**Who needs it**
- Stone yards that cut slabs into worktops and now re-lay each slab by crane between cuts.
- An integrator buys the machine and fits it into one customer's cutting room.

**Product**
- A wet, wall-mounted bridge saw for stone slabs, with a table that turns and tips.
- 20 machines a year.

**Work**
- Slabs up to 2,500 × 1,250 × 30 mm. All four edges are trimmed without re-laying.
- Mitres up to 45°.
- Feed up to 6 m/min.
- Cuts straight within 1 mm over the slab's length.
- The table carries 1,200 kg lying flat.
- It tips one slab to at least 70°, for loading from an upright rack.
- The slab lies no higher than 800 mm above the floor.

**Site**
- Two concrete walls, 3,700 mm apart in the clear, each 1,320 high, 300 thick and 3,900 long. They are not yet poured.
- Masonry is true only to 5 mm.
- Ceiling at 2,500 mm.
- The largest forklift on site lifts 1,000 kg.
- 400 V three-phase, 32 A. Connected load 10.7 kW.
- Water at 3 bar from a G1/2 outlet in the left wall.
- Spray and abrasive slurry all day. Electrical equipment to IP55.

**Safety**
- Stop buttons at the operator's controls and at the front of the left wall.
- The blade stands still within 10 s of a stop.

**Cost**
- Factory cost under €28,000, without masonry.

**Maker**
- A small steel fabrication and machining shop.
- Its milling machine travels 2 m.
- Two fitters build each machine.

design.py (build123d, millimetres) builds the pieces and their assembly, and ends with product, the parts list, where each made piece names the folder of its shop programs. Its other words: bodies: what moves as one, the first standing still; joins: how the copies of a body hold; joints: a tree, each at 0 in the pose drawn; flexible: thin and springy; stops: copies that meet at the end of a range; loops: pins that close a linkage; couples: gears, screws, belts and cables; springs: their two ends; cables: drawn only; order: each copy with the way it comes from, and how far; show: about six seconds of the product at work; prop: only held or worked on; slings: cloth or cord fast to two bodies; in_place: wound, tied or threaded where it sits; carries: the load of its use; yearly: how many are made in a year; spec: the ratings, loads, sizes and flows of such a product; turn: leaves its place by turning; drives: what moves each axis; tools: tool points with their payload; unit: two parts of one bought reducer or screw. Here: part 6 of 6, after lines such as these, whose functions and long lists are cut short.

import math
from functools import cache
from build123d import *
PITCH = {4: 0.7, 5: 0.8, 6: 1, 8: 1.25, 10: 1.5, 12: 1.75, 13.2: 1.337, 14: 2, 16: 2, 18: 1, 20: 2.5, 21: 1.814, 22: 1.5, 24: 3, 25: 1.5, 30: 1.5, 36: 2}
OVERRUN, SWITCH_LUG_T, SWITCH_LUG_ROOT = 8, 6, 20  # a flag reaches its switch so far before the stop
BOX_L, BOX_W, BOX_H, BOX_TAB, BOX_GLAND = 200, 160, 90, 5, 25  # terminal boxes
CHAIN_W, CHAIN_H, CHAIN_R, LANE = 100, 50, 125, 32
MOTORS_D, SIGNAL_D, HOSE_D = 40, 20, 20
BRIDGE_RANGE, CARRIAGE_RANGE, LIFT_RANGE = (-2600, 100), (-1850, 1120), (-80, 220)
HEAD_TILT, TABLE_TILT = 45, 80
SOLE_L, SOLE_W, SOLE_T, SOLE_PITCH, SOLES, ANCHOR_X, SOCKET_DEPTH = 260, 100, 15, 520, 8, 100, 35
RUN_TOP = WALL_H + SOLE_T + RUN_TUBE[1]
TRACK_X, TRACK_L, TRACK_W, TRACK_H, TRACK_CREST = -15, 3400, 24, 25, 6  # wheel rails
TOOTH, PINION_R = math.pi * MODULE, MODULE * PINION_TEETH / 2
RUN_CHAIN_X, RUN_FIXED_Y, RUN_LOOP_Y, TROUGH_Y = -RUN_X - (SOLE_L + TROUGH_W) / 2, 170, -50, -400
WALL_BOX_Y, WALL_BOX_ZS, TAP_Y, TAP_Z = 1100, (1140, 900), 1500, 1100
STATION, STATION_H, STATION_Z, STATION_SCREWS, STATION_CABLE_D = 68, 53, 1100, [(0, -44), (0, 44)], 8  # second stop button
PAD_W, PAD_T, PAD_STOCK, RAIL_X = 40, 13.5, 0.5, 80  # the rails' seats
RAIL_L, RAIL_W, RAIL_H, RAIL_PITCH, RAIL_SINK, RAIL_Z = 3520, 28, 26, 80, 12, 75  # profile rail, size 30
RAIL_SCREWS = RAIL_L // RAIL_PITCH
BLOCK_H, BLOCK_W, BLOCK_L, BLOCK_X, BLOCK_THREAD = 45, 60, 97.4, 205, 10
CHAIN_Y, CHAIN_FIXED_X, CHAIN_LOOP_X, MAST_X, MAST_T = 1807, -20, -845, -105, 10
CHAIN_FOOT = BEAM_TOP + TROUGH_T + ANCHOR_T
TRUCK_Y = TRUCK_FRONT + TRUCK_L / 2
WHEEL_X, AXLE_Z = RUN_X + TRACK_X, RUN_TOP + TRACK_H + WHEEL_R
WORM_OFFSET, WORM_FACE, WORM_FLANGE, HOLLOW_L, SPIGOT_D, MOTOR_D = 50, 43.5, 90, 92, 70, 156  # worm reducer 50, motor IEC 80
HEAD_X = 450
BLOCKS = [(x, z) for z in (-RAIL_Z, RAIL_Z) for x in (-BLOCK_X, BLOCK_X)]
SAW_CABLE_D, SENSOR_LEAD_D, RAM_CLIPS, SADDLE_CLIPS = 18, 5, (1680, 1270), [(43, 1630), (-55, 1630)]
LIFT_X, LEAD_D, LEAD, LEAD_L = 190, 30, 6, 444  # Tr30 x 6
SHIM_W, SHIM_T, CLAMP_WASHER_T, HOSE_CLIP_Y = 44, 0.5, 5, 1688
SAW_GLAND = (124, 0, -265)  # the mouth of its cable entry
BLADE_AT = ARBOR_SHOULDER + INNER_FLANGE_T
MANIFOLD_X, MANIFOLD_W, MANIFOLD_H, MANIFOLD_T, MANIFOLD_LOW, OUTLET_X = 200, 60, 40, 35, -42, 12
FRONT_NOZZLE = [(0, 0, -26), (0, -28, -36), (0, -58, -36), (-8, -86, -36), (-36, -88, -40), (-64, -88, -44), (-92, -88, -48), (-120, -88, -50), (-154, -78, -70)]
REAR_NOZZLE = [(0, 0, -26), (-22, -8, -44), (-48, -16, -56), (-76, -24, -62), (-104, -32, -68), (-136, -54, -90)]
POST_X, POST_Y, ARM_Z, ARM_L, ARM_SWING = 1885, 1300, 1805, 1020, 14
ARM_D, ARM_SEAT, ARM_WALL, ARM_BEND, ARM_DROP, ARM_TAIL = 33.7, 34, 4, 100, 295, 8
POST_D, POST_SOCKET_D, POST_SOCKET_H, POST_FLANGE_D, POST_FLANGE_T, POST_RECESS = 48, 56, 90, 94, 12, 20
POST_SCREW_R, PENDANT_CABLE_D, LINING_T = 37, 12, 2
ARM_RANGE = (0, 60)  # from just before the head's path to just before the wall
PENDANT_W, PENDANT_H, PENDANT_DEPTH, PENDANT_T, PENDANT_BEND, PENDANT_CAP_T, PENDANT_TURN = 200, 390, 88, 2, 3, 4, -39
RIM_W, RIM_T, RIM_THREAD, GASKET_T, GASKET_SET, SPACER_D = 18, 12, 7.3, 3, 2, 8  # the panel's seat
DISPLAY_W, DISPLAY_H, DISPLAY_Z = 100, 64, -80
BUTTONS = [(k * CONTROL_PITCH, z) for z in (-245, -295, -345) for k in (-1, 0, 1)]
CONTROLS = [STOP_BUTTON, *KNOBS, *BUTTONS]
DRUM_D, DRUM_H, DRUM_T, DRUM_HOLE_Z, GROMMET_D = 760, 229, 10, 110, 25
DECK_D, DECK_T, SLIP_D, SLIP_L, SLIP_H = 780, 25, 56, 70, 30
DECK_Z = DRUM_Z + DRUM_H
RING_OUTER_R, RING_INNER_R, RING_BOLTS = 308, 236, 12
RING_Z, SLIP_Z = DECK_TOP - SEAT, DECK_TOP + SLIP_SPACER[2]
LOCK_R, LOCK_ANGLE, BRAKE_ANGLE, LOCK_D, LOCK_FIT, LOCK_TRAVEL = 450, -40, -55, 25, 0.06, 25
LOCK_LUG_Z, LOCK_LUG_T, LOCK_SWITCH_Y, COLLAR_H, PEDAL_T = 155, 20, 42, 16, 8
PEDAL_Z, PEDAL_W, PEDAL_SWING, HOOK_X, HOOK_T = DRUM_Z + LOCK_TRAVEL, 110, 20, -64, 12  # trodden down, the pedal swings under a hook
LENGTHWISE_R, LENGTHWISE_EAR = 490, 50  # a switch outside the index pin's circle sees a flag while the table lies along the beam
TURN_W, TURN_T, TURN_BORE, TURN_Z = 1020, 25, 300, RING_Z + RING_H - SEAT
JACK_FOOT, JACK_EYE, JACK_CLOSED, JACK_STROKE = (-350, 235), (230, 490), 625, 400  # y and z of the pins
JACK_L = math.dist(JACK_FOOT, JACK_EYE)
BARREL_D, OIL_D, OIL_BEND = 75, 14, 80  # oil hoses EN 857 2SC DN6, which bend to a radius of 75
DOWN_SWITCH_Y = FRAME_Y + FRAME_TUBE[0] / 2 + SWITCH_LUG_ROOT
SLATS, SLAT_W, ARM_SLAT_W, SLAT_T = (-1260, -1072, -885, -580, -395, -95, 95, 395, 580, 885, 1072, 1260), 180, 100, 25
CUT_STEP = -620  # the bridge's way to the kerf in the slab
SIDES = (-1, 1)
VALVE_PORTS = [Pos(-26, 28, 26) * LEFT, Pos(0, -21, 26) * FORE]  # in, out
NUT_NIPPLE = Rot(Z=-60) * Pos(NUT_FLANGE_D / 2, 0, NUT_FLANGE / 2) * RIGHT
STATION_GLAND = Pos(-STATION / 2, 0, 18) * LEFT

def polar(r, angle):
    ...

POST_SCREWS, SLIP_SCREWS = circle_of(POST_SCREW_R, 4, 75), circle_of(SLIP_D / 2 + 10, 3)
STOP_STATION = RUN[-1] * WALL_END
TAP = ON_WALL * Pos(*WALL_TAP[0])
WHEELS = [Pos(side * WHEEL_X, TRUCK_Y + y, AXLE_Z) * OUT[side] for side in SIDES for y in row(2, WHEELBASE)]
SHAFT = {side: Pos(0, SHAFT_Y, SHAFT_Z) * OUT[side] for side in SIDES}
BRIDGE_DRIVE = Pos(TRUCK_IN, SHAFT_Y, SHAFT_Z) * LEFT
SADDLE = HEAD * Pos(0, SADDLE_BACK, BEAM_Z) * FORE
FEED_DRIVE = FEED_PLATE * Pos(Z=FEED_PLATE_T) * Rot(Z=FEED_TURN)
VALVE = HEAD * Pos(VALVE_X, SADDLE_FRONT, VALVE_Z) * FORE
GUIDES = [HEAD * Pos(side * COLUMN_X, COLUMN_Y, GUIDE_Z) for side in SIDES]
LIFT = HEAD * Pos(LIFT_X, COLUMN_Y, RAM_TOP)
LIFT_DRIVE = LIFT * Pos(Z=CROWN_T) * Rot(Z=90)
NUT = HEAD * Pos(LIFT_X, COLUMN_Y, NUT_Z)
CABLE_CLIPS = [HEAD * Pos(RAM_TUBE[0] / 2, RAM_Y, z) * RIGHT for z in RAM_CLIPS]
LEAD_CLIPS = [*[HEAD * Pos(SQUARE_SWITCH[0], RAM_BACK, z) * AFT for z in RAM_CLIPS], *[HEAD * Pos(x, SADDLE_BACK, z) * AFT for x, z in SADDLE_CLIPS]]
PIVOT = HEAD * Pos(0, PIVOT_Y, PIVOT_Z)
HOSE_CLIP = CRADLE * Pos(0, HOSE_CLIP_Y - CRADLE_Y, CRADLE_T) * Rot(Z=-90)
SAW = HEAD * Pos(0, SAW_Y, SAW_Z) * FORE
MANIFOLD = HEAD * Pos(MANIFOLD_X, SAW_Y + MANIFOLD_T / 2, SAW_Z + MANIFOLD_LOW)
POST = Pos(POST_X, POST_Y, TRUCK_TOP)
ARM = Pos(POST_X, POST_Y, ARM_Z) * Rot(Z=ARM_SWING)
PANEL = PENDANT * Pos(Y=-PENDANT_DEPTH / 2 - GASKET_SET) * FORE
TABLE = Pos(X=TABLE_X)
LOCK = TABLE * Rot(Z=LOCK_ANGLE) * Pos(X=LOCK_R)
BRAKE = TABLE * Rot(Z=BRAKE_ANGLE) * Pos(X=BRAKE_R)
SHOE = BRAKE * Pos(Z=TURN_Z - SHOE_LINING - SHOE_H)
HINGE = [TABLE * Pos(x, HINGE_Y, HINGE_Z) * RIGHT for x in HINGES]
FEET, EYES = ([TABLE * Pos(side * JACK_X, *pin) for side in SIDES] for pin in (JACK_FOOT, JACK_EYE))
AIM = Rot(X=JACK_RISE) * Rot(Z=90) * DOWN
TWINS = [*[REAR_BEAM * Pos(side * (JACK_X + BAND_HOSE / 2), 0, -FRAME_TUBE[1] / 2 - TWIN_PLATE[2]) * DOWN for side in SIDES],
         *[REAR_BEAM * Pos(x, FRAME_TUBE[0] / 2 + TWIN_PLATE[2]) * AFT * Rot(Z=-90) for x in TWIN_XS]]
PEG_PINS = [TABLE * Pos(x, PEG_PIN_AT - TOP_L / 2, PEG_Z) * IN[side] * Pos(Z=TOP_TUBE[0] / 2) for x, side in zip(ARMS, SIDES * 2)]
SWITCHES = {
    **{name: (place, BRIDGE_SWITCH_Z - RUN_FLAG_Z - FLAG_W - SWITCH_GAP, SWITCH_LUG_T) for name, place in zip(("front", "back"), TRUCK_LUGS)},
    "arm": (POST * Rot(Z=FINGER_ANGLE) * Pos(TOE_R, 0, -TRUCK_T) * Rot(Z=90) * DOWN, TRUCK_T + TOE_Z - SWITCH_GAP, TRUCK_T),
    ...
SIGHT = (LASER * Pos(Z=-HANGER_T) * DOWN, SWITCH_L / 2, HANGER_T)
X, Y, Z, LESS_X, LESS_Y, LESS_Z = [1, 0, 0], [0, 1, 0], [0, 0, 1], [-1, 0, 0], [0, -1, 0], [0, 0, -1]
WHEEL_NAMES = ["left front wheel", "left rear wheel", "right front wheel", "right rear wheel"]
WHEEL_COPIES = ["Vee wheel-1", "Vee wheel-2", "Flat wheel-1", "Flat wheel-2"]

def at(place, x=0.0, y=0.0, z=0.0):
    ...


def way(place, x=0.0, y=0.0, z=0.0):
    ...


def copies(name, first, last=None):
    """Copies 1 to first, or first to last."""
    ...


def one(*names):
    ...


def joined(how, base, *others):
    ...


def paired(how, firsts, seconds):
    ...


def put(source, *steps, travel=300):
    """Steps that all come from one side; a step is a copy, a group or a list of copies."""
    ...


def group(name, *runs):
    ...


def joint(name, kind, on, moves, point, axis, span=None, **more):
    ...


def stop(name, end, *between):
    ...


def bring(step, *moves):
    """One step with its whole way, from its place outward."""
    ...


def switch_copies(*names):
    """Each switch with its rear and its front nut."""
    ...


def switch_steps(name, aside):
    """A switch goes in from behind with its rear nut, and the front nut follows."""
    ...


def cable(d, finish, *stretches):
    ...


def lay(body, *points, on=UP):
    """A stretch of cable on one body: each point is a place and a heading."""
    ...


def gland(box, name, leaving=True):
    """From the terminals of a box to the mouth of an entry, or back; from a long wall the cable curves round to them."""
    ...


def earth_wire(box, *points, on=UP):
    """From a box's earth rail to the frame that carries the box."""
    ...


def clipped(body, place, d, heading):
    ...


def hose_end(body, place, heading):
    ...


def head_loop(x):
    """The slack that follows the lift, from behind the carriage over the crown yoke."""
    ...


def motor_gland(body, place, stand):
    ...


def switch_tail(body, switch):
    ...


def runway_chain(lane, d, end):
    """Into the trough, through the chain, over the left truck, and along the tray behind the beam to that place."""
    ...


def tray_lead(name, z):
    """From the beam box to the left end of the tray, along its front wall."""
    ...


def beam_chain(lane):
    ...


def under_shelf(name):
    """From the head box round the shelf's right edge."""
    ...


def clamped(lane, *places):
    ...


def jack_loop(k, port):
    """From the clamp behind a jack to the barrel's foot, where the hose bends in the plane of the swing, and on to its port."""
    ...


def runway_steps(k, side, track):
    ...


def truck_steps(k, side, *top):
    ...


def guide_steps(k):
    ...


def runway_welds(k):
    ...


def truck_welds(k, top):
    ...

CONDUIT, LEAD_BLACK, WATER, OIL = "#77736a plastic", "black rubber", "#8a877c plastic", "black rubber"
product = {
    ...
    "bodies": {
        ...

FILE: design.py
        "pendant": [*one("Arm post", "Friction washer", "Pendant arm", "Arm gusset", "Stop finger", "Pendant sleeve", "Pendant case", "Pendant top", "Pendant floor", "Pendant panel", "Display",
                         "Pendant rim", "Panel gasket", "Sleeve seal", "Arm grommet", "Stop button", "Stop button head"), "End washer-2", "End screw-2", *copies("Sleeve set screw", 2), *copies("Feed knob", 2),
                    *copies("Friction spring", 2), *copies("Panel spacer", 6), *copies("Panel screw", 6), *copies("Display screw", 4), *copies("Push button", len(BUTTONS)), *copies("Control nut", len(CONTROLS))],
        "index pin": one("Index pin", "Clamp collar", "Pedal", "Pedal screw"),
        "clamp lever": one("Clamp lever", "Brake shoe", "Brake lining"),
        "turning frame": [*one("Turn plate", "Slewing inner ring", "Pump plate", "Power pack", "Switch lug", "Turn lid", "Lid gasket", "Lid gland", "Plate plug"),
                          *[c for name in ("Frame beam", "Pump bolt", "Jack pin", "Pin circlip") for c in copies(name, 2)],
                          *[c for name in ("Index bush", "Frame tie", "Rest pad", "Jack fork", "Fork gusset") for c in copies(name, 4)],
                          *[c for name in ("Hose clamp plate", "Hose clamp", "Hose clamp screw") for c in copies(name, len(TWINS))], *copies("Switch flag", 6, 7),
                          *copies("Hinge knuckle", 6), *copies("Hinge bush", 6), *copies("Inner ring bolt", RING_BOLTS), *copies("Lid screw", 6), *copies("Grease nipple", 8, 9), *switch_copies("down")],
        "table top": [*copies("Spine", 2), *copies("Joist", 20), *[c for name in ("Noggin", "Joist cap", "Hinge leaf") for c in copies(name, 6)],
                      *[c for name in ("Peg arm", "Arm link", "Rod lug", "Slab peg", "Peg head", "Peg pin", "Arm slat") for c in copies(name, 4)], *copies("Grease nipple", 10, 17),
                      *copies("Hinge pin", 3), *copies("Jack pin", 3, 4), *copies("Pin circlip", 3, 7), *copies("Slat", len(SLATS)), *copies("Slat screw", 18),
                      *copies("Batten", 5), *copies("End batten", 2), *copies("Batten screw", 14), "Slab-1"],
        "left barrel": ["Jack barrel-1", "Barrel clip-1"], "left rod": ["Jack rod-1"], "right barrel": ["Jack barrel-2", "Barrel clip-2"], "right rod": ["Jack rod-2"],
    },
    "joins": [
        # MAG fillet welds; the guard and the pendant are TIG-welded
        *runway_welds(1), *runway_welds(2), *joined("weld", "Runway-1", *copies("Switch flag", 2)), *joined("weld", "Chain trough-1", *copies("Sole plate", 5, 8)),
        *truck_welds(1, "Left truck top-1"), *truck_welds(2, "Right truck top-1"), *joined("weld", "Inner cheek-1", *copies("Truck lug", 2)),
        *joined("weld", "Beam-1", *copies("Beam end", 2), *copies("Rail pad", 2), *copies("Beam stop", 2), *copies("Switch flag", 3, 4), *copies("Chain trough", 2, 3),
                *one("Bellows hanger", "Shaft lug", "Box shelf")),
        *paired("weld", ["Chain trough-1", "Chain trough-3", "Chain mast-1"], copies("Chain anchor", 3)),
        *joined("weld", "Saddle-1", "Shelf-1", "Nut shelf-1", *copies("Striker", 2)), *joined("weld", "Shelf-1", "Chain mast-1"),
        *joined("weld", "Ram-1", *copies("Ram cap", 2), "Switch flag-5", "Mitre flag-1"), *joined("weld", "Foot yoke-1", *copies("Sector", 2)), *joined("weld", "Crown yoke-1", "Lifting eye-1"),
        *joined("weld", "Cradle plate-1", *copies("Cradle side", 2)),
        *joined("weld", "Guard band-1", "Guard back-1", "Flap pad-1", *copies("Guard post", 6)), *joined("weld", "Flap pad-1", "Flap arm-1"), *joined("weld", "Guard back-1", "Manifold-1"),
        *joined("weld", "Arm post-1", "Pendant arm-1", "Arm gusset-1", "Stop finger-1"), *joined("weld", "Pendant arm-1", "Arm gusset-1"), *joined("weld", "Post socket-1", *copies("Stop lug", 2)),
        *joined("weld", "Pendant case-1", "Pendant top-1", "Pendant floor-1", "Pendant rim-1"), *joined("weld", "Pendant top-1", "Pendant sleeve-1"),
        *joined("weld", "Pendant rim-1", "Pendant top-1", "Pendant floor-1"),
        *joined("weld", "Drum-1", *one("Base ring", "Pedestal deck", "Lock lug")), *joined("weld", "Base ring-1", "Pedal hook-1"), *joined("weld", "Pedestal deck-1", "Shoe guide-1"),
        *joined("weld", "Frame beam-1", "Turn plate-1", *copies("Frame tie", 4), *copies("Hinge knuckle", 6), *copies("Jack fork", 4), *copies("Fork gusset", 4)),
        *joined("weld", "Frame beam-2", "Turn plate-1", "Pump plate-1", "Switch lug-1", *copies("Frame tie", 4), *copies("Rest pad", 4), *copies("Hose clamp plate", len(TWINS))),
        *joined("weld", "Turn plate-1", *copies("Frame tie", 2, 3), *copies("Switch flag", 6, 7)), *paired("weld", copies("Jack fork", 4), copies("Fork gusset", 4)),
        *joined("weld", "Spine-1", *copies("Joist", 8), *copies("Peg arm", 4), *copies("Noggin", 6)),
        *joined("weld", "Spine-2", *copies("Joist", 9, 20), *copies("Noggin", 6), *copies("Rod lug", 4)),
        *paired("weld", copies("Peg arm", 4) + copies("Joist", 17, 20), [link for link in copies("Arm link", 4) for side in SIDES]),
        *paired("weld", copies("Joist", 2, 7), copies("Joist cap", 6)), *paired("weld", copies("Joist", 2, 7), copies("Hinge leaf", 6)), *paired("weld", copies("Slab peg", 4), copies("Peg head", 4)),
        # Pressed seats; wipers and the shaft seal are sold 0.2 over size
        *paired("press", WHEEL_COPIES, copies("Wheel bearing outer ring", 4)),
        *paired("press", ["Inner cheek-1"] * 2 + ["Inner cheek-2"] * 2, copies("Beam dowel", 4)), *paired("press", copies("Torque tube", 2) * 2, copies("Cross pin", 4)),
        *paired("press", copies("Column guide", 2) * 2, copies("Column bush", 4)), *paired("press", copies("Column guide", 2) * 2, copies("Wiper", 4)),
        *joined("press", "Thrust housing-1", "Shaft seal-1", *copies("Thrust bearing outer ring", 2)), *joined("press", "Post socket-1", "Post bush-1"), *joined("press", "Pendant arm-1", "Arm grommet-1"),
        *joined("press", "Turn plate-1", *copies("Index bush", 4)), *paired("press", copies("Hinge knuckle", 6)[::2] + copies("Hinge knuckle", 6)[1::2], copies("Hinge bush", 6)),
        *joined("press", "Outer cheek-1", *copies("Cheek plug", 4)), *joined("press", "Outer cheek-2", *copies("Cheek plug", 5, 8)),
        *joined("press", "Feed plate-1", "Feed bearing outer ring-1"), *joined("press", "Feed shaft-1", "Feed bearing inner ring-1"), *joined("press", "Turn plate-1", "Plate plug-1"),
        *[join for k in (1, 2) for seat, pin in (("Column guide", "Guide dowel"), ("Ram cap", "Yoke dowel")) for join in joined("press", f"{seat}-{k}", *copies(pin, 2 * k - 1, 2 * k))],
        *joined("clamp", "Index pin-1", "Clamp collar-1"), *joined("glue", "Brake shoe-1", "Brake lining-1"), *joined("rests", "Brake shoe-1", "Clamp lever-1"),
        *paired("clamp", copies("Jack barrel", 2), copies("Barrel clip", 2)),
        # Before the table tips by more than 9 degrees, the pegs are unpinned, drawn out of the arms and stood in their sockets
        *joined("rests", "Slab-1", *copies("Batten", 5), *copies("End batten", 2)), *paired("rests", copies("Slab peg", 4), copies("Peg arm", 4)), *paired("snap", copies("Peg pin", 4), copies("Peg arm", 4)),
    ],
    "joints": [
        joint("bridge", "slide", "site", "bridge", [-WHEEL_X, TRUCK_Y, RUN_TOP + TRACK_H], Y, BRIDGE_RANGE),
        *[joint(name, "hinge", "bridge", name, at(place), X) for name, place in zip(WHEEL_NAMES, WHEELS)],
        joint("cross shaft", "hinge", "bridge", "cross shaft", at(SHAFT[1]), X),
        joint("carriage", "slide", "bridge", "carriage", at(SADDLE), X, CARRIAGE_RANGE),
        joint("feed pinion", "hinge", "carriage", "feed pinion", at(FEED_DRIVE), Z),
        joint("lift", "slide", "carriage", "slide", at(GUIDES[0]), Z, LIFT_RANGE),
        joint("lift screw", "hinge", "slide", "lift screw", at(LIFT), Z),
        # While the square switch is off, the lift runs only as far as the mitre switch sees its flag; just above that, the horns meet the saddle
        joint("head tilt", "hinge", "slide", "cradle", at(PIVOT), X, (0, HEAD_TILT), holds_by=["Clamp washer-1", "Sector-1"]),
        joint("spindle", "hinge", "cradle", "spindle", at(SAW), Y),
        joint("pendant arm", "hinge", "bridge", "pendant", at(POST, z=POST_SOCKET_H), Z, ARM_RANGE, holds_by=["Friction spring-1", "Post socket-1"]),
        joint("index pin", "turn-slide", "site", "index pin", at(LOCK, z=DECK_Z), Z, range={"slide": [-LOCK_TRAVEL, 0], "turn": [0, PEDAL_SWING]}),
        joint("table clamp", "screw", "site", "clamp lever", at(SHOE), Z, (-90, 0), pitch=PITCH[16]),  # the quarter turn that frees the table; it can be screwed right out
        joint("table turn", "hinge", "site", "turning frame", at(TABLE, z=TURN_Z), Z, after={"index pin.slide": -LOCK_TRAVEL, "table clamp": -90}, holds_by=["Index pin-1", "Index bush-1"]),
        joint("table tilt", "hinge", "turning frame", "table top", at(HINGE[1]), X, (0, TABLE_TILT)),
        *[joint(f"{name} jack", "hinge", "turning frame", f"{name} barrel", at(place), X, (0, 72)) for name, place in zip(("left", "right"), FEET)],
        *[joint(f"{name} stroke", "slide", f"{name} barrel", f"{name} rod", at(place), way(AIM, 1), (0, JACK_CLOSED + JACK_STROKE - JACK_L)) for name, place in zip(("left", "right"), EYES)],
    ],
    "loops": [{"between": [f"{name} rod", "table top"], "at": at(place), "axis": X} for name, place in zip(("left", "right"), EYES)],
    "stops": [
        stop("bridge", BRIDGE_RANGE[0], "Truck end-1", "Buffer-1"), stop("bridge", BRIDGE_RANGE[1], "Truck end-2", "Buffer-2"),
        stop("carriage", CARRIAGE_RANGE[0], "Striker-1", "Buffer-5"), stop("carriage", CARRIAGE_RANGE[1], "Striker-2", "Buffer-6"),
        stop("lift", LIFT_RANGE[0], "Depth stop-1", "Shelf-1"), stop("lift", LIFT_RANGE[1], "Foot yoke-1", "Column guide-1"),
        stop("pendant arm", ARM_RANGE[0], "Stop finger-1", "Stop lug-1"), stop("pendant arm", ARM_RANGE[1], "Stop finger-1", "Stop lug-2"),
        stop("index pin.slide", 0, "Clamp collar-1", "Pedestal deck-1"), stop("index pin.slide", -LOCK_TRAVEL, "Pedal-1", "Base ring-1"), stop("index pin.turn", 0, "Pedal-1", "Drum-1"),
        stop("table clamp", 0, "Brake lining-1", "Turn plate-1"), stop("table tilt", 0, "Joist-12", "Rest pad-2"),
    ],
    "couples": [
        {"follows": "cross shaft", "drive": "bridge", "ratio": -math.degrees(1 / PINION_R), "between": ["Pinion-2", "Runway rack-2"]},
        {"follows": "feed pinion", "drive": "carriage", "ratio": math.degrees(1 / PINION_R), "between": ["Pinion-3", "Beam rack-1"]},
        {"follows": "lift screw", "drive": "lift", "ratio": 360 / LEAD, "between": ["Lead screw-1", "Lead nut-1"], "unit": True},
        *[{"follows": name, "drive": "bridge", "friction": True, "between": [wheel_copy, wheel_copy.split()[0] + " track-1"]} for name, wheel_copy in zip(WHEEL_NAMES, WHEEL_COPIES)],
    ],
    "springs": [{"copy": "Lock spring-1", "from": ["site", at(LOCK, z=LOCK_LUG_Z + LOCK_LUG_T)], "to": ["index pin", at(LOCK, z=DECK_Z - COLLAR_H)]}],
    # The bellows fold at their pleats and are never taut
    "slings": [["Beam bellows-1", "bridge", "carriage"], *[[c, "site", "bridge"] for c in copies("Front bellows", 2) + copies("Rear bellows", 2)]],

    "drives": [
        # Rated: what the size 50 worm wheels bear, 72 and 84 N m, on a radius of 24. Peak: the inverters' current limits.
        {"joint": "bridge", "by": one("Bridge gearmotor", "Bridge gearmotor output"), "rated": 3000, "peak": 5600, "speed": 58, "brake": True},  # peak: 3.75 N m x 60 x 0.6
        {"joint": "carriage", "by": one("Feed gearmotor", "Feed gearmotor output"), "rated": 3500, "peak": 6600, "speed": 117},  # peak: 1.5 x 5.1 N m x 30 x 0.69
        {"joint": "lift", "by": one("Lift gearmotor", "Lift gearmotor output"), "rated": 18000, "peak": 27000, "speed": 9.3, "brake": True},  # 60 N m on a lead of 6, at 0.3
        {"joint": "spindle", "by": one("Saw motor", "Saw motor shaft"), "rated": 49, "peak": 120, "speed": 8700},
        {"joint": "table tilt", "by": one("Jack barrel", "Jack rod"), "rated": 11400, "peak": 11500, "speed": 2.2, "brake": True},  # two jacks at 60 bar with the table flat, where the load pulls hardest, on a lever of 307; only the left one is named
    ],
    "tools": [{"on": "Inner flange-1", "at": at(SAW, z=BLADE_AT), "payload_kg": 5}],
    "carries": [{"on": [*copies("Batten", 5), *copies("End batten", 2)], "newtons": 12000}],
    # The cabinet stands by itself and is left out. Its three cables plug into the wall box (motors and brakes: 3 x 40 A and 18 x 16 A),
    # the signal box (42 x 10 A) and the plinth box (42 x 10 A). In the chains each motor has a screened cable, and the signals have one of their own, 40 x 0.5 mm2.
    # Rails: 400 V 3~ from the mains, on a 32 A breaker and a type B residual-current device; 24 V DC 5 A, fused, from the cabinet's supply.
    # Each motor has its own protective breaker and an earth core, and nothing restarts by itself after a power cut.
    #   Saw motor, 15 A: soft starter, contactor, and a DC-injection brake that stops the blade within 10 s; 4 x 4 mm2.
    #   Bridge motor 1.5 A, its brake and encoder: inverter 1, brake relay 1, counter 1; runway chain, then a hybrid cable.
    #   Feed motor 1.9 A and its encoder: inverter 2, counter 2; both chains, then a hybrid cable.
    #   Lift motor 1.9 A, its brake and encoder: inverter 3, brake relay 2, counter 3; both chains, then a hybrid cable.
    #   Power pack 2.6 A and its valve: contactor and outputs 1 and 2; plinth box, slip ring, 12 x 1.5 mm2, which also carries the table's earth and the table-down switch.
    #   Limit switches front, back, left, right, top and depth: inputs 1 to 6, each of which bars its own direction; 3 x 0.34 mm2.
    #   Head square, mitre travel, table indexed, table down, arm parked, water pressure, table lengthwise: inputs 7 to 13; 3 x 0.34 mm2.
    #   The table tips only while its button is held, with the bridge at the back, the arm parked and the table indexed lengthwise; the bridge runs only with the table down.
    #   Water valve and laser: outputs 3 and 4. Display, knobs and buttons: field bus in the pendant's cable.
    #   Stop buttons on the pendant and on the wall's front end: two channels to the safety relay, which brakes the blade, drops all contactors and inverters and sets the brakes.
    "cables": [
        # Runway chain and beam chain: their loops roll along; the links between the end brackets are left out, and the motor cables are one strand
        cable(MOTORS_D, CONDUIT, gland("wall", "motors"), runway_chain(0, MOTORS_D, 260), gland("beam", "runway motors", leaving=False)),
        cable(SIGNAL_D, CONDUIT, gland("signal", "signal"), lay("site", ((-2230, 780, 1140), (0, -1, 3))), runway_chain(LANE, SIGNAL_D, 260),
              lay("bridge", ((450, 2080, 1596), (2, 3, 0)), ((590, 2195, 1596), X)), gland("beam", "runway signal", leaving=False)),
        cable(MOTORS_D, CONDUIT, gland("beam", "beam motors"), lay("bridge", ((170, CHAIN_Y, CHAIN_FOOT + CHAIN_H / 2), LESS_X)), beam_chain(0),
              lay("carriage", ((515, 1940, 1975), (0, 6, 1)), ((506, 2095, 1850), LESS_Z), ((501, 1965, 1728), LESS_Y)), gland("head", "motors", leaving=False)),
        cable(SIGNAL_D, CONDUIT, gland("beam", "beam signal"), lay("bridge", ((880, 1855, 1634), LESS_Y), *[((x, CHAIN_Y - LANE, 1636), LESS_X) for x in (800, 250)]), beam_chain(-LANE),
              lay("carriage", ((575, 1945, 1905), Y), ((578, 2035, 1816), LESS_Z), ((578, 1945, 1728), LESS_Y)), gland("head", "signal", leaving=False)),
        # Water: from the wall through both chains to the valve, and on to the manifold
        cable(HOSE_D, WATER, hose_end("site", TAP, Z), lay("site", ((-2260, TAP_Y - 15, TAP_Z + 80), (0, -1, 4)), ((-2200, 1360, 1325), (2, -4, 1)), ((RUN_CHAIN_X + LANE, 1150, 1338), LESS_Y)),
              runway_chain(-LANE, HOSE_D, -420), lay("bridge", ((-230, 1871, 1619), (8, 1, 2)), ((100, 1969, 1672), X), ((165, 1904, 1674), LESS_Y), ((100, CHAIN_Y + LANE, 1671), (-10, 0, -1))), beam_chain(LANE),
              lay("carriage", ((452, 1832, 1980), (0, -1, 4)), ((415, 1760, 2035), (-1, -1, 0)), ((255, 1615, 1965), (-3, -3, -2)), ((122, 1492, 1745), LESS_Z)),
              hose_end("carriage", VALVE * VALVE_PORTS[0], LESS_Z)),
        cable(HOSE_D, WATER, hose_end("carriage", VALVE * VALVE_PORTS[1], Z),  # it hangs in a loop that follows lift and tilt
              lay("cradle", ((245, 1400, 1000), LESS_Z), ((245, 1475, 922), Y), ((255, 1550, 995), Z), ((280, 1618, 1072), (1, 2, 0)), ((370, HOSE_CLIP_Y, 1076), X)), clipped("cradle", HOSE_CLIP, HOSE_D, Y),
              lay("cradle", ((570, HOSE_CLIP_Y + 4, 1076), X), ((650, 1612, 1064), LESS_Y), ((650, 1407, 1060), LESS_Y)), hose_end("cradle", MANIFOLD * Pos(Z=MANIFOLD_H), LESS_Z)),
        # On the wall: the second stop button
        cable(STATION_CABLE_D, LEAD_BLACK, gland("signal", "stop station"),
              lay("site", *[((-2155, y, 860), LESS_Y) for y in (850, -1300)], ((-2155, -1370, 980), Z), ((-2160, -1433, STATION_Z), LESS_Y), ((-2130, -1463, STATION_Z), X)),
              lay("site", ((0, 0, BOX_GLAND), LESS_Z), on=STOP_STATION * STATION_GLAND)),
        # On the bridge: its motor, three switches, the laser and the pendant
        cable(14, LEAD_BLACK, gland("beam", "bridge motor"),
              lay("bridge", ((1020, 1925, 1630), (1, -1, 0)), ((1200, 1815, 1633), X), ((1540, 1815, 1633), X), ((1698, 1980, 1625), Y), ((1698, 2180, 1611), Y), ((1744, 2226, 1611), X)),
              motor_gland("bridge", BRIDGE_DRIVE, WORM_FLANGE)),
        *[cable(SENSOR_LEAD_D, LEAD_BLACK, tray_lead(f"{name} switch", z), lay("bridge", ((-1800, 1900, z - 25), (-2, 4, -1))), switch_tail("bridge", SWITCHES[name]))
          for name, z in (("front", 1583), ("back", 1589))],
        cable(SENSOR_LEAD_D, LEAD_BLACK, tray_lead("laser", 1595), lay("bridge", ((-1860, 1890, 1599), LESS_X), ((-1885, 1890, 1599), LESS_X), ((-1950, 1820, 1599), LESS_Y), ((-1930, 1380, 1599), LESS_Y)),
              switch_tail("bridge", SIGHT)),
        cable(SENSOR_LEAD_D, LEAD_BLACK, gland("beam", "arm switch"),
              lay("bridge", ((990, 1890, 1622), (4, -5, 1)), ((1150, 1804, 1628), X), ((1750, 1804, 1628), X), ((1870, 1800, 1637), (5, -1, 0)), ((1980, 1685, 1600), (1, -3, 0)),
                  ((2010, 1325, 1599), LESS_Y), ((2008, 1296, 1572), LESS_Z), ((1950, 1331, 1541), (-5, 3, 0))), switch_tail("bridge", SWITCHES["arm"])),
        cable(PENDANT_CABLE_D, LEAD_BLACK, gland("beam", "pendant"),
              lay("bridge", ((960, 1875, 1625), (4, -4, 1)), ((1110, 1794, 1632), X), ((1750, 1794, 1632), X), ((1875, 1785, 1640), (3, -1, 0)), ((1965, 1680, 1603), (1, -3, 0)),
                  ((1990, 1420, 1604), LESS_Y), ((2015, 1335, 1715), Z)),
              lay("pendant", ((POST_D / 2 + 12, 0, 0), LESS_X), ((ARM_BEND - ARM_L, 0, 0), LESS_X), ((-ARM_L, 0, -ARM_BEND), LESS_Z), on=ARM),
              lay("pendant", ((0, -8, -PENDANT_DEPTH / 2 - GASKET_SET), LESS_Y), ((0, DISPLAY_Z + 10, -67), LESS_Y), ((0, DISPLAY_Z - 27, -30), Z), on=PANEL)),
        *[cable(3, LEAD_BLACK, lay("pendant", ((x * 0.6 + 10 + k // 3 * 4, DISPLAY_Z - 25, -30), LESS_Z), ((x * 0.8 + 8, DISPLAY_Z - 60, -58 - k // 3 * 6), LESS_Y), ((x, z + 22, -58 - k // 3 * 6), LESS_Y), ((x, z, -43), Z), on=PANEL))
          for k, (x, z) in enumerate(CONTROLS)],
        # On the head: saw, lift and feed motors, six switches and the valve
        cable(SAW_CABLE_D, CONDUIT, gland("head", "saw motor"), lay("carriage", ((695, 1776, 1737), Y), ((695, 1860, 1742), (0, 6, 1)), ((625, 1930, 1770), (-5, 0, 1))), head_loop(545),
              lay("slide", ((612, 1342, 1870), LESS_Z)), *[clipped("slide", place, SAW_CABLE_D, LESS_Y) for place in CABLE_CLIPS],
              lay("slide", ((606, 1390, 1105), (0, 1, -2))), lay("cradle", ((602, 1490, 985), (-1, 6, -3))), lay("cradle", (SAW_GLAND, LESS_Z), on=SAW)),
        cable(14, LEAD_BLACK, gland("head", "lift motor"), lay("carriage", ((770, 1880, 1712), Y), ((790, 1985, 1790), Z)), lay("slide", ((790, 1900, 1933), LESS_Y)),
              motor_gland("slide", LIFT_DRIVE, WORM_FACE)),
        cable(14, LEAD_BLACK, gland("head", "feed motor"),
              lay("carriage", ((355, 1682, 1712), LESS_X), ((305, 1732, 1714), Y), ((305, 1925, 1730), Y), ((235, 2005, 1772), (-3, 0, 1)), ((172, 1940, 1795), LESS_Y)),
              motor_gland("carriage", FEED_DRIVE, WORM_FLANGE)),
        *[cable(SENSOR_LEAD_D, LEAD_BLACK, gland("head", f"{name} switch"), lay("carriage", ((x, 1640, 1748), (0, 4, 1))), lay("carriage", ((0, -25, 75), Y), on=SWITCHES[name][0]),
                switch_tail("carriage", SWITCHES[name])) for name, x in (("left", 378), ("right", 404))],
        cable(SENSOR_LEAD_D, LEAD_BLACK, under_shelf("top switch"), lay("carriage", ((515, 1539, 1662), LESS_X)), clipped("carriage", LEAD_CLIPS[2], SENSOR_LEAD_D, Y),
              lay("carriage", ((493, 1538, 1548), LESS_Z), ((490, 1560, 1527), Y), ((468, 1583, 1525), LESS_X)), switch_tail("carriage", SWITCHES["top"])),
        cable(SENSOR_LEAD_D, LEAD_BLACK, under_shelf("mitre switch"), lay("carriage", ((417, 1540, 1662), (-6, -1, 0))), clipped("carriage", LEAD_CLIPS[3], SENSOR_LEAD_D, Y),
              lay("carriage", ((386, 1538, 1498), LESS_Z), ((384, 1560, 1477), Y), ((402, 1583, 1475), X)), switch_tail("carriage", SWITCHES["mitre"])),
        cable(SENSOR_LEAD_D, LEAD_BLACK, under_shelf("depth switch"), lay("carriage", ((470, 1560, 1650), (-6, -1, -2)), ((372, 1562, 1594), (-4, 3, 0))), switch_tail("carriage", SWITCHES["depth"])),
        cable(SENSOR_LEAD_D, LEAD_BLACK, gland("head", "square switch"), lay("carriage", ((712, 1700, 1740), Y), ((712, 1865, 1745), (0, 6, 1)), ((620, 1946, 1765), (-5, 0, 1))), head_loop(531),
              lay("slide", ((600, 1334, 1870), LESS_Z), ((583, 1362, 1835), (-1, 2, 0)), ((530, 1417, 1835), LESS_X), ((475, 1417, 1790), LESS_Z)),
              *[clipped("slide", place, SENSOR_LEAD_D, Y) for place in LEAD_CLIPS[:2]], switch_tail("slide", SWITCHES["square"])),
        cable(SENSOR_LEAD_D, LEAD_BLACK, gland("head", "valve"), lay("carriage", ((405, 1552, 1696), (0, -3, -1)), *[((x, 1521, 1688), LESS_X) for x in (382, 222)], ((203, 1505, 1698), (0, -2, 1))),
              lay("carriage", ((-28, 68, 24), X), on=VALVE)),
        # Earth wires to runway, pedestal, beam and carriage; slide, cradle and table have theirs in their motors' cables
        earth_wire("wall", ((-2190, 935, 1240), Z), ((-2172, 900, 1314), (3, -3, 2)), ((-2130, 868, 1324), (3, -1, 0)), ((-2076, 860, 1323), X)),
        earth_wire("plinth", ((152, 510, 88), LESS_Y), ((135, 455, 76), (-1, -2, 0)), ((100, 417, 73), LESS_X), on=TABLE),
        earth_wire("beam"),
        earth_wire("head"),
        # Under the table: through the slip ring to the power pack, and the three switches
        cable(14, LEAD_BLACK, gland("plinth", "pump"), lay("site", ((-175, 520, 140), (0, -1, 2)), ((-120, 490, 180), X), ((0, DRUM_D / 2 + 10, 180), LESS_Y), ((0, 70, 180), LESS_Y), ((0, 0, SLIP_Z - SLIP_L), Z), on=TABLE)),
        cable(14, LEAD_BLACK, lay("turning frame", ((0, 0, SLIP_Z + SLIP_H), Z), ((0, 0, 440), Z), ((-60, 15, 498), (-8, 2, 1)), ((-410, 100, 529), LESS_X), ((-500, 100, 529), LESS_X), ((-600, 135, 470), (-1, 1, -2)),
                                  ((-740, 235, 385), (-8, 1, -1)), ((-1100, 236, 285), LESS_X), on=TABLE)),
        cable(SENSOR_LEAD_D, LEAD_BLACK, gland("plinth", "lock switch"), lay("site", ((205, 470, 85), (1, -4, 0)), ((*polar(390, 45), 80), (1, -1, 0)), ((*polar(390, 0), 80), LESS_Y), ((*polar(410, -22), 190), (0, -1, 2)), on=TABLE),
              lay("site", ((0, LOCK_SWITCH_Y + 25, 215), LESS_Y), on=LOCK), switch_tail("site", SWITCHES["lock"])),
        cable(SENSOR_LEAD_D, LEAD_BLACK, lay("turning frame", ((-1100, 236, 320), X), ((-960, 240, 360), (3, 1, 1)), ((-890, 330, 392), Y), ((-850, 495, 392), Y), ((-850, DOWN_SWITCH_Y, 420), Z), on=TABLE),
              switch_tail("turning frame", SWITCHES["down"])),
        cable(SENSOR_LEAD_D, LEAD_BLACK, gland("plinth", "lengthwise switch"),
              lay("site", ((225, 480, 92), (1, -4, 0)), ((*polar(392, 42), 100), (3, -4, 1)), ((*polar(390, 14), 228), (1, -4, 1)), ((LENGTHWISE_R - 35, 0, 232), X), on=TABLE),
              switch_tail("site", SWITCHES["lengthwise"])),
        # Oil: both ports of both jacks
        *[cable(OIL_D, OIL, lay("turning frame", ((x, 405, 250), Y), ((-890, y, 315), (3, 0, 1)), on=TABLE), jack_loop(0, port)) for port, (x, y) in enumerate(((-1045, 615), (-1015, 585)))],
        *[cable(OIL_D, OIL, lay("turning frame", ((x, 405, z), Y), ((-890, 560, z + 55), (4, 0, 1)), on=TABLE), clamped(SIDES[port], *TWINS[2:]),
                lay("turning frame", ((630, y, z + 95), (5, 0, -1)), on=TABLE), jack_loop(1, port)) for port, (x, y, z) in enumerate(((-1045, 585, 320), (-1015, 610, 350)))],
    ],
    # The sole plates are levelled on shims, and the drives are tightened with their pinions in mesh
    # The guides are tightened and dowelled on the bench, with the columns in them
    "order": [
        *put(Z, ["Wall-1", *copies("Wall inlay", SOLES)], ["Wall-2", *copies("Wall inlay", SOLES + 1, 2 * SOLES)], "Plinth-1"),
        *runway_steps(1, -1, "Vee track-1"), *runway_steps(2, 1, "Flat track-1"),
        *group("brake shoe", put(Z, *one("Brake shoe", "Brake lining"))),
        *group("pedestal", put(Z, *one("Base ring", "Drum", "Pedal hook")), put(way(LOCK, 1), "Lock lug-1"), put(Z, *one("Pedestal deck", "Shoe guide")), put(Y, "Grommet-1"),
               switch_steps("lock", way(LOCK, 200)), switch_steps("lengthwise", [200, 0, 0]), put(Z, copies("Slip ring spacer", 3), "Slip ring-1", copies("Slip ring screw", 3)),
               put(way(LOCK, 1), "Lock spring-1", "Clamp collar-1"), put(Z, "Index pin-1"), put(way(LOCK, 1), "Pedal-1"), put(LESS_Z, "Pedal screw-1"),
               bring("Clamp lever-1", [0, 0, -60], way(BRAKE, 200))),
        *put(Z, "@runway 1", "@runway 2", "@pedestal", "@brake shoe", copies("Anchor washer", 33, 40)),
        *bring([*copies("Anchor washer", 8), *copies("Anchor washer", 25, 32)], [0, 0, 30], [20, 0, 0], [0, 0, 300]), *bring(copies("Anchor washer", 9, 24), [0, 0, 30], [-20, 0, 0], [0, 0, 300]),
        *put(Z, copies("Anchor bolt", 40), one("Slewing outer ring", "Slewing inner ring"), copies("Outer ring bolt", RING_BOLTS),
             ["Plinth box-1", "Terminal lid-2"], copies("Box screw", 3, 4), "Earth tag-2", "Earth screw-2"),
        *put(LESS_X, one("Wall box", "Terminal lid"), ["Signal box-1", "Terminal lid-5"], [*copies("Box screw", 2), *copies("Box screw", 9, 10)], "Hose tail-2", "Earth tag-1", "Earth screw-1"),
        *put(LESS_Y, one("Stop station", "Stop station head"), copies("Box screw", 11, 12)),
        *group("turning frame", put(Z, "Turn plate-1", copies("Frame beam", 2), copies("Frame tie", 4), copies("Rest pad", 4)), put(LESS_Y, copies("Hinge knuckle", 6)), put(Y, "Switch lug-1"),
               put(LESS_Z, copies("Switch flag", 6, 7), copies("Hose clamp plate", 2)), put(Y, copies("Hose clamp plate", 3, len(TWINS))),
               put(LESS_Z, copies("Jack fork", 4), copies("Fork gusset", 4), "Pump plate-1", copies("Index bush", 4), "Power pack-1"), switch_steps("down", [0, 200, 0]), put(Z, copies("Pump bolt", 2)),
               put(LESS_X, copies("Hinge bush", 3), travel=60), put(X, copies("Hinge bush", 4, 6), travel=60)),
        *put(Z, "@turning frame", copies("Inner ring bolt", RING_BOLTS), *one("Plate plug", "Lid gasket", "Turn lid", "Lid gland"), copies("Lid screw", 6)),
        *put(way(AIM, 1), one("Jack barrel", "Jack rod"), ["Jack barrel-2", "Jack rod-2"], travel=100), *put(X, copies("Jack pin", 2), travel=100), *put(LESS_X, copies("Pin circlip", 2), travel=30),
        *put(LESS_Z, copies("Hose clamp", 2), copies("Hose clamp screw", 2), travel=60), *put(Y, copies("Hose clamp", 3, len(TWINS)), copies("Hose clamp screw", 3, len(TWINS))),
        {"put": copies("Barrel clip", 2), "in_place": "opened"},
        *group("top frame", put(Z, "Spine-1", copies("Noggin", 6), "Spine-2", [*copies("Joist", 20), *copies("Peg arm", 4)], copies("Arm link", 4)), put(LESS_Y, copies("Joist cap", 6)),
               put(LESS_Z, copies("Hinge leaf", 6), copies("Rod lug", 4))),
        *put(Z, "@top frame"), *put(X, copies("Hinge pin", 3)), *bring(copies("Jack pin", 3, 4), [90, 0, 0], [0, -150, 0], [0, 0, 400]), *put(LESS_X, copies("Pin circlip", 3, 7), travel=30),
        *bring(copies("Grease nipple", 8, 9), [30, 0, 0], [0, -600, 0]), *bring(copies("Grease nipple", 10, 11), [90, 0, 0], [0, -150, 0], [0, 0, 400]),
        *put(X, copies("Grease nipple", 12, 14), travel=30), *put(LESS_X, copies("Grease nipple", 15, 17), travel=30),
        *put(Z, [*copies("Slat", len(SLATS)), *copies("Arm slat", 4)], copies("Slat screw", 18), [*copies("Batten", 5), *copies("End batten", 2)], copies("Batten screw", 14)),
        *[step for k in range(1, 5) for step in (*group(f"peg {k}", put(LESS_Y, f"Slab peg-{k}", f"Peg head-{k}")), *put(LESS_Y, f"@peg {k}"))],
        *[step for k, place in enumerate(PEG_PINS, 1) for step in bring(f"Peg pin-{k}", way(place, z=100), [0, 0, -100], [0, -300, 0])],

        *truck_steps(1, -1, "Left truck top-1", copies("Truck lug", 2)), *truck_steps(2, 1, "Right truck top-1"),
        *group("driven truck", put(LESS_X, "@truck 2", one("Bridge gearmotor", "Bridge gearmotor output")), put(X, copies("Bridge drive screw", 4))),
        *group("left stub", put(Y, "End stub-1", "Key-1")), *group("right stub", put(LESS_Y, "End stub-2", copies("Key", 2, 3))),
        *group("bridge", put(LESS_Y, "Beam-1", copies("Rail pad", 2)), put(Z, copies("Beam end", 2), [*copies("Switch flag", 3, 4), "Chain trough-3"], "Chain anchor-2"),
               put(Y, "Shaft lug-1", "Box shelf-1", "Chain trough-2"), put(LESS_Y, copies("Beam stop", 2), "Bellows hanger-1", copies("Profile rail", 2), copies("Rail screw", 2 * RAIL_SCREWS)),
               *[bring([f"Rail block-{k}", f"Rail block-{k + 2}"], [RAIL_X - RAIL_L / 2 - BLOCK_W - HEAD_X - BLOCKS[k - 1][0], 0, 0], [0, -600, 0]) for k in (2, 1)],
               put(X, "Buffer-5", travel=25), put(LESS_X, "Buffer-6", travel=25), put(Z, "Beam rack-1", copies("Rack screw", 25, 38)),
               put(X, ["Bearing unit-3", "Bearing unit ring-3"], copies("Bearing unit bolt", 5, 6), "Middle stub-1", "Torque tube-2"), put(LESS_X, "Torque tube-1", "@truck 1"),
               bring("@driven truck", [0, 20, 0], [400, 0, 0]),
               *[bring(step, [-85 * side, 0, 0], [0, 0, -400]) for k, side in enumerate(SIDES, 1) for step in (copies("Beam dowel", 2 * k - 1, 2 * k), copies("Beam bolt", 6 * k - 2, 6 * k))],
               *[bring(copies("Beam bolt", 6 * k - 5, 6 * k - 3), [-85 * side, 0, 0], [0, -600, 0]) for k, side in enumerate(SIDES, 1)],
               put(LESS_Z, copies("Pinion", 2)), put(LESS_X, "@left stub", travel=500), put(X, "@right stub", travel=500), put(Y, copies("Cross pin", 4)),
               put(LESS_Z, copies("Pinion set screw", 2)), put(LESS_X, copies("Cheek plug", 4)), put(X, copies("Cheek plug", 5, 8)),
               switch_steps("front", [200, 0, 0]), switch_steps("back", [200, 0, 0]), switch_steps("arm", [0, -200, 0]),
               put(LESS_X, one("Bearing unit", "Bearing unit ring"), copies("Bearing unit bolt", 2)),
               put(X, ["Bearing unit-2", "Bearing unit ring-2"], copies("Bearing unit bolt", 3, 4)), put(LESS_Z, copies("Hub set screw", 3)),
               put(Z, "Hub set screw-4", ["Beam box-1", "Terminal lid-3"], copies("Box screw", 5, 6), "Earth tag-3", "Earth screw-3")),
        *put(Z, [*copies("Front bellows", 2), *copies("Rear bellows", 2)], "@bridge"),
        *put(LESS_X, copies("Keeper washer", 2), copies("Keeper screw", 2)), *put(X, copies("Keeper washer", 3, 4), copies("Keeper screw", 3, 4)),
        *put(LESS_Y, [*copies("Bellows screw", 4), *copies("Bellows screw", 17, 20)], travel=30), *put(Y, [*copies("Bellows screw", 5, 8), *copies("Bellows screw", 13, 16)], travel=30),

        *group("feed shaft", put(LESS_Z, "Feed shaft-1", one("Feed bearing outer ring", "Feed bearing inner ring")), put(LESS_X, copies("Key", 4, 5)), put(LESS_Z, "Pinion-3"),
               put(LESS_Y, "Pinion set screw-3")),
        *group("feed drive", put(Z, "Feed plate-1", one("Feed gearmotor", "Feed gearmotor output")), put(LESS_Z, copies("Feed drive screw", 4), "@feed shaft"),
               put(Z, "End washer-1", "End screw-1"), put(LESS_Y, "Hub set screw-5")),
        *group("tilt fork", put(LESS_Z, "Foot yoke-1", copies("Sector", 2))),
        *group("crown", put(Z, *one("Crown yoke", "Lifting eye", "Depth bolt")), put(LESS_Z, *one("Depth lock nut", "Depth stop"))),
        *group("lift screw", put(Z, "Thrust housing-1", one("Thrust bearing outer ring", "Thrust bearing inner ring")),
               put(LESS_Z, ["Thrust bearing outer ring-2", "Thrust bearing inner ring-2"], "Shaft seal-1", one("Lead screw", "Lead nut")), put(Z, "Bearing lock nut-1"), put(LESS_X, "Key-6"),
               put(way(NUT * NUT_NIPPLE, z=1), "Grease nipple-7")),
        *group("saddle", put(Z, *one("Saddle", "Shelf", "Chain mast"), "Chain anchor-3"), put(LESS_Y, "Nut shelf-1"), put(Y, copies("Striker", 2), copies("Lead clip", 3, 4), copies("Clip screw", 6, 7)),
               put(LESS_Y, copies("Grease nipple", 3, 6)), switch_steps("depth", [-400, 0, 0]),
               *[switch_steps(name, [0, 300, 0]) for name in ("left", "right")], *[switch_steps(name, [0, 0, -400]) for name in ("top", "mitre")],
               put(Z, ["Head box-1", "Terminal lid-4"], copies("Box screw", 7, 8), "Earth tag-4", "Earth screw-4")),
        *guide_steps(1), *guide_steps(2),
        *group("head", put(Z, "Ram cap-1", "Ram-1", "Ram cap-2"), put(Y, "Switch flag-5", "Mitre flag-1"), put(LESS_Z, "@tilt fork", copies("Yoke dowel", 2), copies("Yoke bolt", 4)),
               put(LESS_Y, "Rating strip-1", copies("Strip screw", 2)), put(X, copies("Cable clip", 2), copies("Clip screw", 2)), switch_steps("square", [0, 200, 0]),
               put(Y, copies("Lead clip", 2), copies("Clip screw", 4, 5)), put(Z, copies("Column", 2)), put(LESS_Z, copies("Column bolt", 2)), put(Z, "@guide 1", "@guide 2", travel=600),
               put(Y, "@saddle", copies("Guide screw", 8), copies("Guide dowel", 4))),
        *group("valve", put(LESS_X, "Water valve-1", "Hose tail-3"), put(LESS_Z, "Hose tail-4")),
        *put(LESS_Y, "@head", copies("Block screw", 16), copies("Bellows flange", 2), copies("Flange screw", 6), "@valve", copies("Valve screw", 2)),
        *bring("Beam bellows-1", [0, 0, 26], [0, -400, 0]), *put(X, copies("Bellows screw", 9, 12), travel=30), *put(LESS_X, copies("Bellows screw", 21, 24), travel=30),
        *put(Z, "@feed drive"),
        *[step for name in ("Feed plate washer", "Feed plate bolt") for bolts, aside in ((copies(name, 1), (-60, 0)), (copies(name, 2, 3), (0, 90)))
          for step in bring(bolts, [0, 0, 36], way(FEED_DRIVE, *aside), [0, 0, 300])],
        *put(Z, "@lift screw", travel=400), *put(Z, copies("Lead nut screw", 4), travel=40),
        *put(Z, "@crown", copies("Yoke dowel", 3, 4), copies("Yoke bolt", 5, 8), one("Lift gearmotor", "Lift gearmotor output")), *put(LESS_Y, "Hub set screw-6"),
        *bring(copies("Lift drive screw", 4), [0, 0, -95], [200, 0, 0], [0, -400, 0]),
        *group("cradle", put(Z, "Cradle plate-1", copies("Cradle side", 2)), put(LESS_Z, one("Saw motor", "Saw motor shaft")), put(Z, copies("Motor bolt", 4), "Hose clip-1", "Clip screw-3"),
               put(LESS_X, "Tilt shim-1"), put(X, "Tilt shim-2")),
        *put(LESS_Z, "@cradle"), *put(LESS_X, *one("Pivot screw", "Clamp washer", "Clamp bolt")), *put(X, "Pivot screw-2", "Clamp washer-2", "Clamp bolt-2"),
        *group("guard", put(LESS_Y, "Guard back-1", "Guard band-1", copies("Guard post", 6), "Flap pad-1", "Flap arm-1"), put(Y, "Manifold-1"), put(Z, "Hose tail-1"), put(LESS_Z, "Rear nozzle-1"),
               put(LESS_Y, "Splash flap-1", "Flap strip-1", copies("Flap screw", 2))),
        *put(LESS_Y, "@guard", copies("Guard screw", 4), *one("Inner flange", "Blade", "Outer flange", "Blade nut", "Guard cover"), copies("Cover screw", 6)), *put(LESS_Z, "Front nozzle-1", travel=100),

        *group("post socket", put(Z, "Post socket-1", copies("Stop lug", 2), "Post bush-1")),
        *group("arm", put(way(ARM, -1), *one("Arm post", "Pendant arm", "Arm gusset")), put(Y, "Stop finger-1"), put(LESS_Z, "Friction washer-1", "@post socket", *copies("Friction spring", 2), "End washer-2", "End screw-2")),
        *put(Z, "@arm"), *[step for k, (x, y) in enumerate(POST_SCREWS, 1) for step in bring(f"Socket screw-{k}", [0, 0, 30], way(POST, 2 * x, 2 * y), [0, 0, 300])],
        *group("pendant case", put(Z, *one("Pendant floor", "Pendant case", "Pendant top", "Pendant sleeve")), put(way(PANEL, z=1), "Pendant rim-1"), put(Z, "Sleeve seal-1")),
        *group("panel", put(way(PANEL, z=-1), "Pendant panel-1", "Display-1"),
               put(way(PANEL, z=1), copies("Display screw", 4), one("Stop button", "Stop button head"), [*copies("Feed knob", 2), *copies("Push button", len(BUTTONS))]),
               put(way(PANEL, z=-1), copies("Control nut", len(CONTROLS)))),
        *put(LESS_Z, "@pendant case"), *put(way(PANEL, z=-1), copies("Sleeve set screw", 2)), *put(way(PANEL, z=1), "Panel gasket-1", copies("Panel spacer", 6), "@panel", copies("Panel screw", 6)),
        *put(X, "Curtain-1", "Curtain bar-1", copies("Curtain screw", 4), "Line laser-1", "Sensor nut-26"), *put(LESS_X, "Sensor nut-25"),
        *put(Z, copies("Chain bracket", 4), copies("Bracket screw", 16)), *put(way(ARM, 1), "Arm grommet-1"),
        *put(Z, "Slab-1"),
    ],
    "show": [
        {"move": {"bridge": CUT_STEP, "lift": 120, "spindle": 720}, "seconds": 1.3},
        {"move": {"lift": -67, "spindle": 1440}, "seconds": 0.6},
        {"move": {"carriage": CARRIAGE_RANGE[1] - OVERRUN, "spindle": 3600}, "seconds": 1.6, "steady": True},
        {"move": {"lift": 100, "index pin.slide": -LOCK_TRAVEL, "table clamp": -90}, "seconds": 0.5},
        {"move": {"index pin.turn": PEDAL_SWING}, "seconds": 0.15},
        {"move": {"bridge": BRIDGE_RANGE[1] - OVERRUN, "carriage": 0, "table turn": 180, "head tilt": HEAD_TILT}, "seconds": 1.5},
        {"move": {"index pin.turn": 0}, "seconds": 0.15},
        {"move": {"index pin.slide": 0}, "seconds": 0.1},
        {"move": {"table tilt": 9}, "seconds": 0.8},
    ],
    "spec": {"grams": 10148000, "volts": 400, "watts": 10700, "ip": 55,
             "flows": [{"of": "water", "bar": 3, "in": at(MANIFOLD, z=MANIFOLD_H + 32), "out": at(MANIFOLD * Pos(X=side * OUTLET_X), *(Vector(hose[-1]) * 0.9 + Vector(hose[-2]) * 0.1)), "bore": 5}
                       for side, hose in zip(SIDES, (REAR_NOZZLE, FRONT_NOZZLE))]},
}
